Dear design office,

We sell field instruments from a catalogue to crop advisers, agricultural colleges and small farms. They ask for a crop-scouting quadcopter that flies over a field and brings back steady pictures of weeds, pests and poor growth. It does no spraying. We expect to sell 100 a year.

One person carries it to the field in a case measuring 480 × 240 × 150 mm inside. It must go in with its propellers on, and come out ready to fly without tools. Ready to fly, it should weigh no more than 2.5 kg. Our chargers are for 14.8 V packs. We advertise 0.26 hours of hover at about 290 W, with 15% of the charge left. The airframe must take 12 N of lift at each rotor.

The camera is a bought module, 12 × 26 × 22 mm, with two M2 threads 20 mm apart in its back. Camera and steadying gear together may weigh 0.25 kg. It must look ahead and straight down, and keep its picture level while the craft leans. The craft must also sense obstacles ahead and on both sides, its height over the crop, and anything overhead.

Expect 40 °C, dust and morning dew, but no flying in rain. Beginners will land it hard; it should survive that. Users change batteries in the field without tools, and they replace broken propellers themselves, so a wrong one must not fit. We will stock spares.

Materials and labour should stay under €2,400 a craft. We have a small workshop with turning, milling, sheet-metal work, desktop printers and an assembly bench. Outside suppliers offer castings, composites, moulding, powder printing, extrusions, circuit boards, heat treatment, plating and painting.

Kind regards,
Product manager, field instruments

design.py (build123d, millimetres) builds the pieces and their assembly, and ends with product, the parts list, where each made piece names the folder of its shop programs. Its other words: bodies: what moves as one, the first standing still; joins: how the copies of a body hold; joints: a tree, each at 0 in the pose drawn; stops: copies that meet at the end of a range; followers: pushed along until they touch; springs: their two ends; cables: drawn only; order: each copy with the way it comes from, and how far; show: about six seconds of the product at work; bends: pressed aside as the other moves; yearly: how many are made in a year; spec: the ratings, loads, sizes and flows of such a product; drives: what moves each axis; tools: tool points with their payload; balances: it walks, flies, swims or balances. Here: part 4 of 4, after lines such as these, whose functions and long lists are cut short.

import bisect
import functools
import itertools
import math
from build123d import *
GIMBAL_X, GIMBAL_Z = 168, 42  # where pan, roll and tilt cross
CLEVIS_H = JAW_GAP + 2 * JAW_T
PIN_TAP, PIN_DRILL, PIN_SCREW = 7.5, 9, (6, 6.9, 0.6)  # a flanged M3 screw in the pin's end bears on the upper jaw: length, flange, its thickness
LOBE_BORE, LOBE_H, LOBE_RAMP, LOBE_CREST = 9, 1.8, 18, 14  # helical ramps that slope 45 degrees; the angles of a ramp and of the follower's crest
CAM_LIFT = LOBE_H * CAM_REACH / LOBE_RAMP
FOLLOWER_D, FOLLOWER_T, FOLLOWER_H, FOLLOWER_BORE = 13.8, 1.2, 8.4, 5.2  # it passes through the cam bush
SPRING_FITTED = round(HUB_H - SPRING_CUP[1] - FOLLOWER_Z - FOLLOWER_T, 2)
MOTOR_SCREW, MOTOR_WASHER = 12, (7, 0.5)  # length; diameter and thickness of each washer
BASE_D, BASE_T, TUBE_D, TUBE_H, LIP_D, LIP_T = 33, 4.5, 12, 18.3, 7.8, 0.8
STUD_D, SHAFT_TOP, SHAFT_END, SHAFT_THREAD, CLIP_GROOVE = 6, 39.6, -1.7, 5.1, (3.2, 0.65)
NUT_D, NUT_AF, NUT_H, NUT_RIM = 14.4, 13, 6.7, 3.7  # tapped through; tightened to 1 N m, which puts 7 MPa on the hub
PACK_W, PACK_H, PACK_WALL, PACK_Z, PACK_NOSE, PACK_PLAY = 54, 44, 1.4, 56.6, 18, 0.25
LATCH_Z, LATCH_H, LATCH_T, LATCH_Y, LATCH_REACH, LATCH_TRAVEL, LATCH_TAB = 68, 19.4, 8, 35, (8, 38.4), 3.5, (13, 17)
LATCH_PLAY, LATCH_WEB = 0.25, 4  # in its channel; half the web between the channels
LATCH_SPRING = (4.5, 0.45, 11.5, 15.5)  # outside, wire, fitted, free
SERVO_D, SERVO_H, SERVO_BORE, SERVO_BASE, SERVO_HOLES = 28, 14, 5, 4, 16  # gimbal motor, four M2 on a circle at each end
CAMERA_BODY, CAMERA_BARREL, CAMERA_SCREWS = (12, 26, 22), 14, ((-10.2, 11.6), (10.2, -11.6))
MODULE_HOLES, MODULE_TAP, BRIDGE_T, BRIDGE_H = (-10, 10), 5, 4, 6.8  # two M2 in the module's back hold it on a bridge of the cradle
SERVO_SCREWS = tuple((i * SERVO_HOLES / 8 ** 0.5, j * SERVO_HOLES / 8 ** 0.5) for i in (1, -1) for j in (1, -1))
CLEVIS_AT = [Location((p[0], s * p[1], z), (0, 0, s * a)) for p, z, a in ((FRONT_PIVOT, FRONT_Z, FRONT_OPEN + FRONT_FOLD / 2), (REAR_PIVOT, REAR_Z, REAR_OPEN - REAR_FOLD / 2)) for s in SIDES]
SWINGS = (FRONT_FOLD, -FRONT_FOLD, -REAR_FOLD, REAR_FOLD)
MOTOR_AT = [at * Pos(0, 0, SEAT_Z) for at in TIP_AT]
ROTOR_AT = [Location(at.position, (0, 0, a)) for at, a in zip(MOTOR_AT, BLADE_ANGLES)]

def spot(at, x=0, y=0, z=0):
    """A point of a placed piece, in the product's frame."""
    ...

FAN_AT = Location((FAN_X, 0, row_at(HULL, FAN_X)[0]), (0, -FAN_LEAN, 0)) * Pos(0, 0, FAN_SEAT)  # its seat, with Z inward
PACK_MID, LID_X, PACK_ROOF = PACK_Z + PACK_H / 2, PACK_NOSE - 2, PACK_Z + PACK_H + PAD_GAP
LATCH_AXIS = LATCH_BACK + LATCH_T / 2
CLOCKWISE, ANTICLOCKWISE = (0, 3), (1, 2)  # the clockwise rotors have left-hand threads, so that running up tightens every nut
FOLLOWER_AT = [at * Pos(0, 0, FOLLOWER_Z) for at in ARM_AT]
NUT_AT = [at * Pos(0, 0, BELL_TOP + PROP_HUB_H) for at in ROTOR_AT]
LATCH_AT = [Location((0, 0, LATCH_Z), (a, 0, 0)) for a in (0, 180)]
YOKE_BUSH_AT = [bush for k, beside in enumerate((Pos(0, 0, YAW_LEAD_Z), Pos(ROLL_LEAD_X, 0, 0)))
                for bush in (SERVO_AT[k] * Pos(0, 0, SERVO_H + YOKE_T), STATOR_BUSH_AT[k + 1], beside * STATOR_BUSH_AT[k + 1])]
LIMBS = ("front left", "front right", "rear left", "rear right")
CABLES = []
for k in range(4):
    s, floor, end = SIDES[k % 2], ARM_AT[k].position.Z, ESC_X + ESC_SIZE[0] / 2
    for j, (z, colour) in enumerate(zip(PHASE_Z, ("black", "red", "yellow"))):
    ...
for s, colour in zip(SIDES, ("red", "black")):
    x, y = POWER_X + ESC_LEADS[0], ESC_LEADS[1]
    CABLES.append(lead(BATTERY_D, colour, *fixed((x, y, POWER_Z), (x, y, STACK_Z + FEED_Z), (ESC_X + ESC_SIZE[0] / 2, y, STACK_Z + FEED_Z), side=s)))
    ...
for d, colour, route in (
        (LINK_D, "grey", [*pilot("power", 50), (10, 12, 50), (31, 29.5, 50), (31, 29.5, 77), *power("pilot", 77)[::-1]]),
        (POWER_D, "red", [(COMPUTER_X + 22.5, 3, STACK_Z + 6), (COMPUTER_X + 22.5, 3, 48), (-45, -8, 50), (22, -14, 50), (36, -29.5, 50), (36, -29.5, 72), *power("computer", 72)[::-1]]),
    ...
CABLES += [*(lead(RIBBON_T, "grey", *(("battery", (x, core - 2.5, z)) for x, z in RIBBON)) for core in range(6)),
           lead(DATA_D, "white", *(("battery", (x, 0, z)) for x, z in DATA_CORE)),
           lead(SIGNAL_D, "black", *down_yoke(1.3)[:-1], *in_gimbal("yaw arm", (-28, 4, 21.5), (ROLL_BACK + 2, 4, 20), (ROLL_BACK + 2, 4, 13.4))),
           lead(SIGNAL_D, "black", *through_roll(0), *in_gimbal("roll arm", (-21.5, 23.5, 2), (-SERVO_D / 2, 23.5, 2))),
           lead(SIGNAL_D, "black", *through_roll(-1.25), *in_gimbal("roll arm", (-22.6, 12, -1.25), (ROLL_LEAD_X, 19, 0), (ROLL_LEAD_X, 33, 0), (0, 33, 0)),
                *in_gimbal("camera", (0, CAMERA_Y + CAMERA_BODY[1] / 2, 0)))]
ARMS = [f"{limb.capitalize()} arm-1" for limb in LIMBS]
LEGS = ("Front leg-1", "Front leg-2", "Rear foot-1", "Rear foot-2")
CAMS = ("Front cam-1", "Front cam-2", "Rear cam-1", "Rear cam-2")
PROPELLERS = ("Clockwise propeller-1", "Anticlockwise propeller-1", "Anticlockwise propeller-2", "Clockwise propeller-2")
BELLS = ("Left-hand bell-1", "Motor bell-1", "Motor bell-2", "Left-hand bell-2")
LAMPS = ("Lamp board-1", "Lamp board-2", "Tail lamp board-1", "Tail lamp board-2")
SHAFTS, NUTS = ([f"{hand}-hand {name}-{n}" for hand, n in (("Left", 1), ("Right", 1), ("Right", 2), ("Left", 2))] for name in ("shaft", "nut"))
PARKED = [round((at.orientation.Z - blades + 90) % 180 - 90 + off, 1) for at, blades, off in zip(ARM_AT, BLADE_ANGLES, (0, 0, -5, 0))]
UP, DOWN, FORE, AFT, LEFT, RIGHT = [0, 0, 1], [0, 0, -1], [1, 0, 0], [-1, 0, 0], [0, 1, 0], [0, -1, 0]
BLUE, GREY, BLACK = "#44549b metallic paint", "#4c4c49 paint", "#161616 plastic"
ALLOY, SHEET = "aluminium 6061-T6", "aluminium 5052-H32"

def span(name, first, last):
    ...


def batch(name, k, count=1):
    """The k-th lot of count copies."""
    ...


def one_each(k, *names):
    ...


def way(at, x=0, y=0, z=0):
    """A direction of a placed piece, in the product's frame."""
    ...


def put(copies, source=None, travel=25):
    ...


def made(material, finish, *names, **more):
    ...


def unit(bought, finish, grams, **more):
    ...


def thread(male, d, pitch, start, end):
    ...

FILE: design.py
def limb_steps(k):
    """Motor, leg, lamp and hinge of one arm, each built aside."""
    limb, n, clevis = LIMBS[k], k + 1, CLEVIS_AT[k]
    rings = [[f"Bearing outer ring-{2 * k + j}", f"Bearing inner ring-{2 * k + j}"] for j in (1, 2)]
    return [
        # Each bell is balanced with its shaft and its ring, by putty under the rim
        {"group": f"{limb} bell", "steps": [put(BELLS[k]), put(SHAFTS[k], DOWN), put(f"Magnet ring-{n}", DOWN, 35), put(f"Wave washer-{n}", DOWN)]},
        # The bearings are pressed by their outer rings
        {"group": f"{limb} motor", "steps": [put(f"Motor base-{n}"), put(rings[1], DOWN), put(f"Bearing spacer-{n}", DOWN), put(rings[0], DOWN), put(f"Stator-{n}", UP),
                                            put(f"@{limb} bell", UP, 30), put(f"Shaft clip-{n}", way(ROTOR_AT[k], -1))]},
        {"group": f"{limb} nut", "steps": [put(NUTS[k]), put(f"Lock pellet-{n}", way(NUT_AT[k], y=1))]},
        {"group": f"{limb} leg", "steps": [put(LEGS[k]), put(f"Sole-{n}", DOWN), *([put(f"Antenna-{n}", UP, 70)] if k < 2 else [])]},
        {"group": f"{limb} lamp", "steps": [put(f"Undercover-{n}"), put(f"Lamp lens-{n}", DOWN), put(LAMPS[k], UP)]},
        {"group": f"{limb} clevis", "steps": [put(f"Clevis-{n}"), put(f"Hinge grommet-{n}", way(clevis, -1))]},
        {"group": f"{limb} pin", "steps": [put(CAMS[k]), put(f"Hinge pin-{n}", DOWN, 35)]},
        {"group": f"{limb} arm", "steps": [
            put(ARMS[k]), put(f"Pin bush-{n}", UP), put(f"Cam bush-{n}", DOWN), put(f"@{limb} motor", UP), put(f"@{limb} leg", DOWN),
            put(batch("Motor screw", k, 4), DOWN, 100), put(f"@{limb} lamp", DOWN), put(batch("Undercover screw", k, 2), DOWN),
            put(f"@{limb} clevis", way(clevis, -1), 45),
            # The rest goes in through the lower jaw, with PTFE grease on ramps, keys and bushes; the follower is turned until it drops over its keys. With the arm
            # half folded the lobes meet on their crests and turn nothing, while the screw draws the pin home; the cam's flats hold the pin against its 0.8 N m
            *(put(copy, DOWN, 35) for copy in (f"Hinge spring-{n}", f"Cam follower-{n}", f"@{limb} pin")), put(f"Hinge screw-{n}", UP)]}]


# Every screw that goes into metal gets medium threadlocker. A grommet is buttoned into its hole, though it is put in straight
ORDER = [
    *(step for k in range(4) for step in limb_steps(k)),
    {"group": "pilot", "steps": [put("Flight controller-1"), put(span("Grommet", 1, 4), UP), put(span("Grommet sleeve", 1, 4), DOWN)]},
    {"group": "pan", "steps": [put("Belly pan-1"), put("Sensor bezel-2", DOWN), put("Rangefinder-2", UP), put(span("Rangefinder screw", 3, 4), UP)]},
    {"group": "belly", "steps": [
        put("Heat spreader-1"), put(span("Standoff", 1, 8) + span("Standoff", 21, 24), DOWN), put(span("Clinch nut", 3, 6), UP), put(span("Gap pad", 1, 2), UP),
        put(["Image computer-1", "Speed controller-1"], UP), put(span("Board screw", 1, 8), UP), put("@pilot", UP), put(span("Grommet screw", 1, 4), UP)]},
    {"group": "power", "steps": [put("Power board-1"), put("Battery plug-1", UP)]},
    {"group": "frame", "steps": [
        put("Frame-1"), put(span("Standoff", 9, 16), DOWN), put(span("Clinch nut", 1, 2), UP), put("@power", UP), put("Radio-1", UP), put(span("Board screw", 9, 16), UP)]},
    *({"group": name.lower(), "steps": [put(f"{name}-1"), *(put(copy, way(at, z=1), 12) for copy, at in zip(batch("Yoke bush", k, 3), YOKE_BUSH_AT[3 * k:]))]}
      for k, name in enumerate(("Yaw arm", "Roll arm"))),
    {"group": "camera", "steps": [
        put(one_each(2, "Gimbal stator", "Gimbal rotor")), put("Camera cradle-1", RIGHT, 40), put(span("Short gimbal screw", 5, 8), RIGHT, 60), put("Survey camera-1", RIGHT, 50),
        put(span("Module screw", 1, 2), AFT), put("Camera cover-1", RIGHT, 40), put(span("Camera screw", 1, 2), RIGHT)]},
    {"group": "gimbal", "steps": [
        put("Gimbal plate-1"), put("Plate bush-1", UP), put(one_each(0, "Gimbal stator", "Gimbal rotor"), DOWN), put(span("Short gimbal screw", 1, 4), UP),
        put("@yaw arm", DOWN), put(batch("Yoke screw", 0, 4), DOWN, 60), put(one_each(1, "Gimbal stator", "Gimbal rotor"), FORE, 70), put(batch("Yoke screw", 1, 4), AFT),
        put("@roll arm", FORE, 60), put(batch("Yoke screw", 2, 4), FORE, 60), put("@camera", RIGHT, 70), put(batch("Yoke screw", 3, 4), LEFT), put(span("Damper", 1, 4), UP)]},
    {"group": "nose", "steps": [
        put("Nose plate-1"), put(span("Standoff", 17, 20), DOWN), put("Gimbal controller-1", UP), put(span("Board screw", 17, 20), UP), put("@gimbal", DOWN),
        put(span("Drop pin", 1, 2), UP), put(span("Drop washer", 1, 2), DOWN, 8)]},
    {"group": "fascia", "steps": [put("Nose fascia-1"), put(span("Insert", 9, 10), UP), put(span("Obstacle camera", 5, 6), AFT)]},
    {"group": "canopy", "steps": [
        put("Canopy-1"), put(span("Insert", 17, 18), DOWN), put("Sensor bezel-1", UP), put("Rangefinder-1", DOWN, 30), put("Satellite receiver-1", DOWN, 30),
        put(span("Rangefinder screw", 1, 2) + span("Receiver screw", 1, 4), DOWN)]},
    {"group": "lid", "steps": [
        put("Upper shell-1"), put(span("Insert", 13, 16), DOWN), put("Obstacle camera-3", RIGHT), put("Obstacle camera-4", LEFT), put("@canopy", UP), put(span("Canopy screw", 1, 3), DOWN)]},
    {"group": "tail", "steps": [put("Tail cover-1"), put(span("Insert", 11, 12), DOWN), put("Obstacle camera-1", RIGHT), put("Obstacle camera-2", LEFT)]},
    {"group": "cells", "steps": [put("Cell-1"), *(put(cell, UP) for cell in span("Cell", 2, 4)), put("Protection board-1", FORE)]},
    {"group": "socket", "steps": [put("Battery lid-1"), put("Battery socket-1", AFT), put("Socket keeper-1", AFT), put(span("Keeper screw", 1, 2), FORE)]},
    {"group": "cap", "steps": [put("Battery cap-1"), put(["Power button-1", *span("Light pipe", 1, 4)], FORE), put("Gauge board-1", FORE), put(span("Gauge screw", 1, 2), FORE)]},
    {"group": "pack", "steps": [
        put("Battery case-1"), put("@cells", FORE, 145), put("@socket", FORE),
        *(put(f"{name}-{n}", side, 35) for n, side in ((1, LEFT), (2, RIGHT)) for name in ("Latch spring", "Battery latch")), put("@cap", AFT), put(span("Cap screw", 1, 4), AFT)]},
    {"group": "tray", "steps": [put("Battery tray-1"), put(span("Pack pad", 1, 4), DOWN, 15)]},
    put("Lower shell-1"), put(span("Insert", 1, 4) + span("Insert", 7, 8) + span("Insert", 23, 24), UP, 60), put(span("Insert", 5, 6), AFT), put(span("Insert", 19, 22), DOWN),
    put("Tail mesh-1", FORE), put("Intake mesh-1", way(FAN_AT, z=1)), put("Fan-1", way(FAN_AT, z=1)), put(span("Fan screw", 1, 4), way(FAN_AT, z=-1)),
    put(span("Fan nut", 1, 4), way(FAN_AT, z=1)),
    # A nest carries hull and rear arms until the frame is on. While the hull is still open above them, the belly's boards get their plugs: the
    # rear motors', and those of all signal leads, whose other ends hang over the rim
    *(put(f"@{LIMBS[k]} arm", way(CLEVIS_AT[k], 1), 70) for k in (2, 3)), put("@belly", DOWN, 40), put(span("Clevis screw", 7, 12), DOWN),
    put("@frame", UP, 70), put(span("Frame screw", 1, 2), DOWN), put(span("Clevis screw", 19, 24), UP, 70),
    # Battery leads and front motors are plugged into the speed controller's front edge from below, where the pan is still off
    *(put(f"@{LIMBS[k]} arm", way(CLEVIS_AT[k], 1), 70) for k in (0, 1)), put(span("Clevis screw", 1, 6), DOWN),
    put("@tray", UP, 70), put(span("Tray screw", 1, 4), UP, 70),
    {"put": ["@nose"], "path": [[0, 0, 1], [110, 0, 0]]}, put("@fascia", FORE, 70), put(span("Clevis screw", 13, 18) + span("Shell screw", 3, 6) + span("Shell screw", 19, 20), UP),
    put("@lid", UP, 40), put("@tail", UP, 40), put(span("Shell screw", 7, 14), DOWN, 60), put(span("Shell screw", 1, 2), AFT),
    put("@pan", DOWN, 40), put(span("Frame screw", 3, 6) + span("Shell screw", 15, 18), DOWN), put("Port plug-1", AFT),
    # The propellers are balanced, by sanding the heavy blade. The pack goes in last, switched off; the tail's wall pushes its latches aside by their ramps
    put(PROPELLERS, UP), *(put(f"@{limb} nut", UP) for limb in LIMBS), put("@pack", AFT, 170)]

BODIES = {"airframe": ["Lower shell-1"]}
JOINS, JOINTS, STOPS, FOLLOWERS, SPRINGS, DRIVES = [], [], [], [], [], []
for k, limb in enumerate(LIMBS):
    n, arm, rotor, fold, lift = k + 1, f"{limb} arm", f"{limb} rotor", f"{limb} fold", f"{limb} follower"
    pivot, follower_top = list(spot(CLEVIS_AT[k])), FOLLOWER_AT[k] * Pos(0, 0, FOLLOWER_T)
    BODIES[arm] = [ARMS[k], LEGS[k], LAMPS[k], *one_each(k, "Undercover", "Lamp lens", "Sole", "Cam bush", "Pin bush", "Hinge spring", "Motor base", "Stator", "Bearing spacer"),
                   *batch("Bearing outer ring", k, 2), *batch("Motor screw", k, 4), *batch("Undercover screw", k, 2), *([f"Antenna-{n}"] if k < 2 else [])]
    BODIES[rotor] = [PROPELLERS[k], SHAFTS[k], BELLS[k], NUTS[k], *one_each(k, "Shaft clip", "Wave washer", "Magnet ring", "Lock pellet"), *batch("Bearing inner ring", k, 2)]
    BODIES[lift] = [f"Cam follower-{n}"]
    JOINS += [[f"Cam bush-{n}", ARMS[k], "press"], [f"Pin bush-{n}", ARMS[k], "press"], [f"Hinge pin-{n}", CAMS[k], "press"],
              [f"Lock pellet-{n}", NUTS[k], "press"], [SHAFTS[k], BELLS[k], "press"], [f"Magnet ring-{n}", BELLS[k], "glue"], [f"Stator-{n}", f"Motor base-{n}", "glue"],
              *([copy, f"Motor base-{n}", "press"] for copy in batch("Bearing outer ring", k, 2)),
              [f"Lamp lens-{n}", f"Undercover-{n}", "glue"], [f"Sole-{n}", LEGS[k], "glue"], [f"Hinge grommet-{n}", f"Clevis-{n}", "glue"]]
    JOINTS += [{"name": fold, "type": "hinge", "on": "airframe", "moves": arm, "at": pivot, "axis": UP, "range": sorted((0, SWINGS[k])),
                "after": {rotor: PARKED[k]}, "holds_by": [f"Cam follower-{n}", CAMS[k]], "lifted": True},
               {"name": rotor, "type": "hinge", "on": arm, "moves": rotor, "at": list(spot(MOTOR_AT[k])), "axis": UP},
               {"name": lift, "type": "slide", "on": arm, "moves": lift, "at": pivot, "axis": UP, "range": [CAM_LIFT - LOBE_H, CAM_LIFT]}]
    STOPS += [{"joint": fold, "at": end, "between": [ARMS[k], f"Clevis-{n}"]} for end in (0, SWINGS[k])]
    FOLLOWERS.append({"joint": lift, "between": [f"Cam follower-{n}", CAMS[k]], "toward": -1})
    SPRINGS.append({"copy": f"Hinge spring-{n}", "from": [lift, list(spot(follower_top))], "to": [arm, list(spot(follower_top, z=SPRING_FITTED))]})
    DRIVES.append({"joint": rotor, "by": one_each(k, "Stator", "Magnet ring"), "rated": 0.12, "peak": 0.2, "speed": 8500 * 6})

BODIES["yaw arm"] = ["Gimbal rotor-1", "Yaw arm-1", "Gimbal stator-2", *span("Yoke screw", 1, 8), *span("Yoke bush", 1, 3)]
BODIES["roll arm"] = ["Gimbal rotor-2", "Roll arm-1", "Gimbal stator-3", *span("Yoke screw", 9, 16), *span("Yoke bush", 4, 6)]
BODIES["camera"] = ["Gimbal rotor-3", "Camera cradle-1", "Camera cover-1", "Survey camera-1", *span("Short gimbal screw", 5, 8), *span("Camera screw", 1, 2), *span("Module screw", 1, 2)]
for k, (name, on, moves, axis, ends) in enumerate((("pan", "airframe", "yaw arm", UP, [-150, 150]), ("roll", "yaw arm", "roll arm", FORE, [-45, 45]), ("tilt", "roll arm", "camera", RIGHT, [-130, 45]))):
    JOINTS.append({"name": name, "type": "hinge", "on": on, "moves": moves, "at": [GIMBAL_X, 0, GIMBAL_Z], "axis": axis, "range": ends})
    DRIVES.append({"joint": name, "by": one_each(k, "Gimbal stator", "Gimbal rotor"), "rated": 0.03, "peak": 0.05, "speed": 120})

BODIES["battery"] = ["Battery case-1", "Battery lid-1", "Battery cap-1", "Protection board-1", "Battery socket-1", "Socket keeper-1", "Gauge board-1", "Power button-1",
                     *span("Cell", 1, 4), *span("Light pipe", 1, 4), *span("Cap screw", 1, 4), *span("Gauge screw", 1, 2), *span("Keeper screw", 1, 2), *span("Latch spring", 1, 2)]
JOINTS.append({"name": "battery", "type": "slide", "on": "airframe", "moves": "battery", "at": [PACK_NOSE, 0, PACK_MID], "axis": AFT, "range": [0, 160], "comes_out": True,
               "after": {"left latch": LATCH_TRAVEL, "right latch": LATCH_TRAVEL}})
STOPS.append({"joint": "battery", "at": 0, "between": ["Battery lid-1", "Battery tray-1"]})
for n, (name, at) in enumerate(zip(("left latch", "right latch"), LATCH_AT), 1):
    BODIES[name] = [f"Battery latch-{n}"]
    JOINTS.append({"name": name, "type": "slide", "on": "battery", "moves": name, "at": list(spot(at, LATCH_AXIS, LATCH_Y)), "axis": way(at, y=-1), "range": [0, LATCH_TRAVEL]})
    STOPS += [{"joint": name, "at": end, "between": [f"Battery latch-{n}", "Battery cap-1"]} for end in (0, LATCH_TRAVEL)]
    SPRINGS.append({"copy": f"Latch spring-{n}", "from": ["battery", list(spot(at, LATCH_AXIS, LATCH_WEB))], "to": [name, list(spot(at, LATCH_AXIS, LATCH_WEB + LATCH_SPRING[2]))]})

INSERT_HOSTS = ["Lower shell-1"] * 8 + ["Nose fascia-1"] * 2 + ["Tail cover-1"] * 2 + ["Upper shell-1"] * 4 + ["Canopy-1"] * 2 + ["Lower shell-1"] * 6
JOINS += [*([copy, host, "press"] for copy, host in zip(span("Insert", 1, 24), INSERT_HOSTS)),
          *([copy, host, "press"] for copy, host in zip(span("Standoff", 1, 24), ["Heat spreader-1"] * 8 + ["Frame-1"] * 8 + ["Nose plate-1"] * 4 + ["Heat spreader-1"] * 4)),
          *([copy, host, "press"] for copy, host in zip(span("Clinch nut", 1, 6), ["Frame-1"] * 2 + ["Heat spreader-1"] * 4)),
          *([copy, host, "glue"] for copy, host in zip(span("Obstacle camera", 1, 6), ["Tail cover-1"] * 2 + ["Upper shell-1"] * 2 + ["Nose fascia-1"] * 2)),
          ["Sensor bezel-1", "Canopy-1", "glue"], ["Sensor bezel-2", "Belly pan-1", "glue"], ["Antenna-1", LEGS[0], "glue"], ["Antenna-2", LEGS[1], "glue"],
          ["Plate bush-1", "Gimbal plate-1", "glue"], *([copy, host, "glue"] for copy, host in zip(span("Yoke bush", 1, 6), ["Yaw arm-1"] * 3 + ["Roll arm-1"] * 3)),
          *([pad, "Heat spreader-1", "glue"] for pad in span("Gap pad", 1, 2)),
          ["Battery plug-1", "Power board-1", "solder"], ["Battery lid-1", "Battery case-1", "glue"], ["Tail mesh-1", "Lower shell-1", "glue"], ["Port plug-1", "Lower shell-1", "press"],
          *([pad, "Battery tray-1", "glue"] for pad in span("Pack pad", 1, 4)), *([copy, "Battery cap-1", "glue"] for copy in ("Power button-1", *span("Light pipe", 1, 4))),
          *([f"Drop washer-{n}", f"Drop pin-{n}", "press"] for n in (1, 2)),
          *([cell, under, "glue"] for cell, under in zip(span("Cell", 1, 4), ["Battery case-1", *span("Cell", 1, 3)])),
          *([cell, "Protection board-1", "solder"] for cell in span("Cell", 1, 4))]


def survey(turns, seconds, **camera):
    rotors = {f"{limb} rotor": 360 * turns * (-1 if k in CLOCKWISE else 1) + PARKED[k] for k, limb in enumerate(LIMBS)}
    return {"move": rotors | camera, "seconds": seconds, "steady": True}


def folded(share, *which):
    return {"move": {f"{LIMBS[k]} fold": share * SWINGS[k] for k in which}, "seconds": 0.7}


GIMBAL_MOTOR = "brushless gimbal motor 2804, hollow shaft, magnetic encoder, end stops at 160 degrees, 12 V 0.9 A"
product = {
    "name": "Crop-scouting quadcopter",
    "yearly": 100,
    "pieces": {
        **made("PA12", BLUE, "Lower shell", "Belly pan", "Upper shell", "Front left arm", "Front right arm", "Rear left arm", "Rear right arm", "Undercover"),
        **made("PA12", GREY, "Tail cover", "Canopy", "Nose fascia", "Front leg", "Rear foot", "Battery cap", "Camera cradle", "Camera cover"),
        **made("PA12", "dark grey plastic", "Battery tray", "Battery case", "Battery lid", "Socket keeper", "Battery latch", "Hinge grommet"),
        **made("PC", "frosted clear", "Clockwise propeller", "Anticlockwise propeller"),
        **made("PA12", "#2a2a28 paint", "Sensor bezel"),
        **made("acrylic", "clear", "Lamp lens"),
        **made(SHEET, "aluminium", "Frame", "Heat spreader", "Nose plate", "Gimbal plate"),
        **made(ALLOY, "#44549b anodised aluminium", "Clevis"),
        **made(ALLOY, "#1b1a19 anodised aluminium", "Motor base", "Motor bell", "Left-hand bell", "Yaw arm", "Roll arm"),
        **made(ALLOY, "#4a4a4c anodised aluminium", "Right-hand nut", "Left-hand nut", threads=[thread(False, STUD_D, 1, (0, 0, 0), (0, 0, NUT_H))]),
        **made(ALLOY, "aluminium", "Bearing spacer"),
        **made("stainless steel 303", "stainless steel", "Right-hand shaft", "Left-hand shaft", threads=[thread(True, STUD_D, 1, (0, 0, SHAFT_TOP), (0, 0, SHAFT_TOP - SHAFT_THREAD))]),
        **made("stainless steel 303", "stainless steel", "Hinge pin", threads=[thread(False, 3, 0.5, (0, 0, CLEVIS_H), (0, 0, CLEVIS_H - PIN_TAP))]),
        **made("stainless steel 420", "stainless steel", "Front cam", "Rear cam", "Cam follower"),
        **made("phosphor bronze", "bronze", "Cam bush", "Pin bush"),
        **made("stainless spring steel 301", "stainless steel", "Hinge spring"),
        **made("stainless steel 304", "stainless steel", "Latch spring"),
        **made("FR4", "green plastic", "Power board", "Flight controller", "Lamp board", "Tail lamp board", "Gauge board"),
        "Stator": unit("stator 3012 with 12 copper coils, 800 rpm/V, 14.8 V 18 A, black varnish", "#1d1a17 paint", 42),
        "Magnet ring": unit("rotor ring 3012 with 14 bonded magnets", "blackened steel", 24),
        "Speed controller": unit("four-channel brushless speed controller, 14.8 V, 4 x 40 A, with plugs", BLACK, 24),
        "Image computer": unit("image computer with seven camera inputs, flash store and USB-C socket, 5 V 5 W", "green plastic", 22),
        "Radio": unit("telemetry and video radio, 2.4 GHz, 12 V 3 W", "steel", 14),
        "Antenna": unit("printed dipole strip, 2.4 GHz", "green plastic", 0.5),
        "Gimbal controller": unit("three-axis brushless gimbal controller, 12 V, 3 x 1.5 A", "green plastic", 6),
        "Satellite receiver": unit("satellite receiver with patch antenna and compass, 5 V 0.3 W", "#b9a58a plastic", 16),
        "Rangefinder": unit("infrared time-of-flight rangefinder, 8 m, 5 V 0.35 W", "black glass", 5),
        "Obstacle camera": unit("global-shutter camera module, M8 lens, 3.3 V 0.2 W", "black glass", 1.5),
        "Survey camera": unit("colour and near-infrared camera module with inertial sensor, 5 V 1.5 W", "black glass", 24,
                              threads=[thread(False, 2, 0.4, (-CAMERA_BODY[0] / 2, y, 0), (MODULE_TAP - CAMERA_BODY[0] / 2, y, 0)) for y in MODULE_HOLES]),
        "Gimbal stator": unit(GIMBAL_MOTOR, BLACK, 16, threads=[thread(False, 2, 0.4, (x, y, 0), (x, y, SERVO_BASE + 0.5)) for x, y in SERVO_SCREWS]),
        "Gimbal rotor": unit(GIMBAL_MOTOR, BLACK, 11, threads=[thread(False, 2, 0.4, (x, y, SERVO_H), (x, y, SERVO_H - SERVO_BASE + 0.3)) for x, y in SERVO_SCREWS]),
        "Cell": unit("lithium polymer pouch cell 9550115, 3.7 V 6000 mAh 15 C", "aluminium", 122),
        "Protection board": unit("four-cell protection and balancing board with high-side MOSFET switch, precharge, gauge, one-wire data port, thermistor and fuse, 80 A", "green plastic", 16),
        "Battery socket": unit("XT60I socket with flange, 60 A and one data contact", "yellow plastic", 4),
        "Battery plug": unit("XT60IPW-M plug, 60 A and one data contact", "yellow plastic", 4),
        "Power button": unit("soft polyurethane key cap 7, with a rim to bond", "black rubber", 0.2, material="TPU"),
        "Light pipe": unit("light pipe 2 x 6", "clear", 0.02, material="PC"),
        "Pack pad": unit("self-adhesive urethane foam pad with a slip film, 3 thick", "black rubber", 0.07, material="foam"),
        "Port plug": unit("silicone dust plug 14 x 8", "black rubber", 0.8, material="silicone"),
        "Fan": unit("fan 30 x 30 x 6, ball bearing, 12 V 0.7 W", BLACK, 6),
        "Intake mesh": unit("water-repellent filter mesh, die-cut", BLACK, 0.1),
        "Tail mesh": unit("water-repellent filter mesh, die-cut, self-adhesive rim", BLACK, 0.1),
        "Drop pin": unit("gimbal anti-drop pin 2 x 18", "stainless steel", 0.9),
        "Drop washer": unit("push-on retaining washer 2 x 9.8", "blackened steel", 0.15),
        "Wave washer": unit("wave spring washer 4.1 x 5.6, 8 N at 0.5", "steel", 0.01, material="spring steel", flexible=True),
        "Motor screw": unit("button head screw M3 x 12 with captive wave spring washer and plain washer, stainless", "stainless steel", 1.1,
                            threads=[thread(True, 3, 0.5, (0, 0, 0), (0, 0, 2 * MOTOR_WASHER[1] - MOTOR_SCREW))]),
        "Hinge screw": unit("flanged button head screw M3 x 6, stainless", "stainless steel", 0.6, threads=[thread(True, 3, 0.5, (0, 0, 0), (0, 0, -PIN_SCREW[0]))]),
        "Damper": unit("silicone gimbal damper ball", "black rubber", 0.7, material="silicone"),
        "Grommet": unit("silicone board grommet, bore 4", "blue rubber", 0.15, material="silicone"),
        "Grommet sleeve": unit("flanged steel sleeve for a grommet, M3", "zinc steel", 0.3),
        "Lock pellet": unit("nylon locking pellet 2.7", "white plastic", 0.02, material="PA6"),
        "Yoke bush": unit("open cable grommet 6 x 3", "black rubber", 0.05, material="silicone"),
        "Plate bush": unit("open cable grommet 6 x 1.5", "black rubber", 0.03, material="silicone"),
        "Gap pad": unit("soft thermal gap pad, 2 thick, 6 W/mK, self-adhesive", "grey rubber", 2.7, material="silicone"),
        **{name: {"bought": standard} for name, standard in {
            "Bearing outer ring": "BEARING 684", "Bearing inner ring": "BEARING 684", "Shaft clip": "DIN6799 3.2",
            "Sole": "FOOT 10x3", "Standoff": "STANDOFF M3x6", "Clinch nut": "CLINCH M3", "Insert": "INSERT M2.5x4",
            "Clevis screw": "ISO7380 M3x6", "Grommet screw": "ISO7380 M3x10", "Board screw": "ISO7380 M3x6", "Frame screw": "ISO7380 M3x6",
            "Shell screw": "ISO4762 M2.5x6", "Tray screw": "ISO4762 M2.5x8", "Short gimbal screw": "ISO7045 M2x5", "Yoke screw": "ISO7045 M2x6", "Module screw": "ISO7045 M2x8",
            "Rangefinder screw": "TAPPING 2.2x6.5", "Receiver screw": "TAPPING 2.2x6.5", "Canopy screw": "TAPPING 2.2x9.5", "Undercover screw": "TAPPING 2.2x9.5",
            "Camera screw": "TAPPING 2.2x9.5", "Cap screw": "TAPPING 2.2x9.5", "Gauge screw": "TAPPING 2.2x6.5", "Keeper screw": "TAPPING 2.2x6.5",
            "Fan screw": "ISO7380 M2.5x12", "Fan nut": "ISO10511 M2.5"}.items()}},
    "bodies": BODIES, "joins": JOINS, "joints": JOINTS, "stops": STOPS, "followers": FOLLOWERS, "springs": SPRINGS, "drives": DRIVES,
    "bends": [[pad, "Battery case-1"] for pad in span("Pack pad", 1, 4)],
    "tools": [{"on": "Camera cradle-1", "at": [GIMBAL_X, 0, GIMBAL_Z], "payload_kg": 0.25}],
    "balances": True,
    # Pack, 14.8 V, 6 Ah, 59 A at most: four cells behind the protection board, its thermistor, and its fuse and MOSFET switch of 80 A; two braids to a keyed XT60I,
    #   and on the power board a clamp diode and a MOSFET against spikes and a reversed pack. A ribbon joins the protection board to the gauge board in the cap.
    #   A press on its button shows the charge; held, it precharges the speed controller and switches on, or cuts every drive, whatever the processors do.
    #   The socket is dead while the pack goes in or out.
    # Pack data, 3.3 V, one wire, both ways: protection board, white core, the XT60I's third contact, power board, seven-core lead, flight controller.
    #   The pack reports each cell's voltage, its temperature and its current, and is told when the craft is armed. Until it is told of the landing,
    #   it only warns, and the radio passes that on; on the ground it cuts off. Without the pack's answer the craft doesn't arm, or flies home.
    # One seven-core lead joins power board and flight controller: 5 V, ground, current, voltage, front lamps, rear lamps and the pack's data.
    #   On a lost link or a low pack the flight controller hovers, flies home and lands; only the radio's stop command stops the motors in flight.
    #   Below 2 m it holds the descent to 1 m/s and turns the survey camera ahead, clear of the ground.
    # Motor rail, 14.8 V, 18 A in a hover (5,600 rpm): from the power board's shunts by two 12 AWG leads to the speed controller, 4 x 40 A.
    #   The flight controller reads the shunts' amplifier (25 mV/A, tapped at their pads) to 0.5 A and holds the sum to 57 A, which gives 44 N, twice the weight; one rotor alone may go to 12 N.
    #   Each motor (17.5 A peak) has three 18 AWG leads through its hinge. It has no brake and no encoder: the controller senses back-EMF, and sounds warnings in it.
    # Lamps, 14.8 V, 4 x 13 mA, set by resistors on their boards, behind a resettable fuse of their own, by two cores each: red in front, green behind. The flight controller
    #   blinks each pair through a MOSFET on the power board, to show armed, satellites, low pack and failsafe.
    # 12 V, 3 A, from the power board: gimbal controller 1 A, radio 0.25 A and fan 0.06 A by twin leads.
    #   Pan, roll and tilt motors (0.9 A peak) and their encoders: one bundle each from the gimbal controller, through the hollow shafts.
    #   The survey camera's supply, inertial sensor and video take the same way, and a coax goes on to the image computer.
    # 5 V, 3 A, from the power board: image computer 1.3 A, which feeds the six obstacle cameras by their bundles and sends video to the radio;
    #   flight controller 0.5 A, which feeds both rangefinders and the satellite receiver by theirs, and has a signal bundle each to the
    #   speed controller, image computer, radio and gimbal controller. A coax runs from the radio to the antenna in each front leg.
    # 3.3 V, 0.6 A, made on the flight controller: processor, gyroscope, accelerometer and barometer.
    # The fan blows about 1 litre a second of filtered air under the radio and along the belly's boards, which 15 W warm by 13 K; it leaves by tail, hinges and seams.
    # Plugs that fit each other's sockets have supply and ground on the same pins. Power board, JST GH: 2 ways for a lamp, 3 for radio and fan (12 V), 4 for the gimbal (12 V),
    #   5 for the image computer (5 V), 7 for the flight controller. Flight controller, JST SH: 4 for each data link, 5 for the speed controller, 6 for the receiver, 7 for the power board.
    "cables": CABLES,
    "order": ORDER,
    "show": [survey(2, 0.8, tilt=-60), survey(5, 1.1, tilt=-90, pan=90, roll=25), survey(9, 1.5, tilt=-45, pan=-90, roll=-25), survey(11, 0.9, tilt=0, pan=0, roll=0),
             folded(1, 2, 3), folded(1, 0, 1), folded(0, 0, 1), folded(0, 2, 3)],
    "spec": {"grams": 2000,
             "volts": 14.8, "watts": 290, "run_hours": 0.26,  # in a hover, with 15% left in the pack
             "loads": [{"on": f"Motor base-{k + 1}", "newtons": 12, "way": UP, "at": list(spot(MOTOR_AT[k], z=BASE_T))} for k in range(4)]},
}
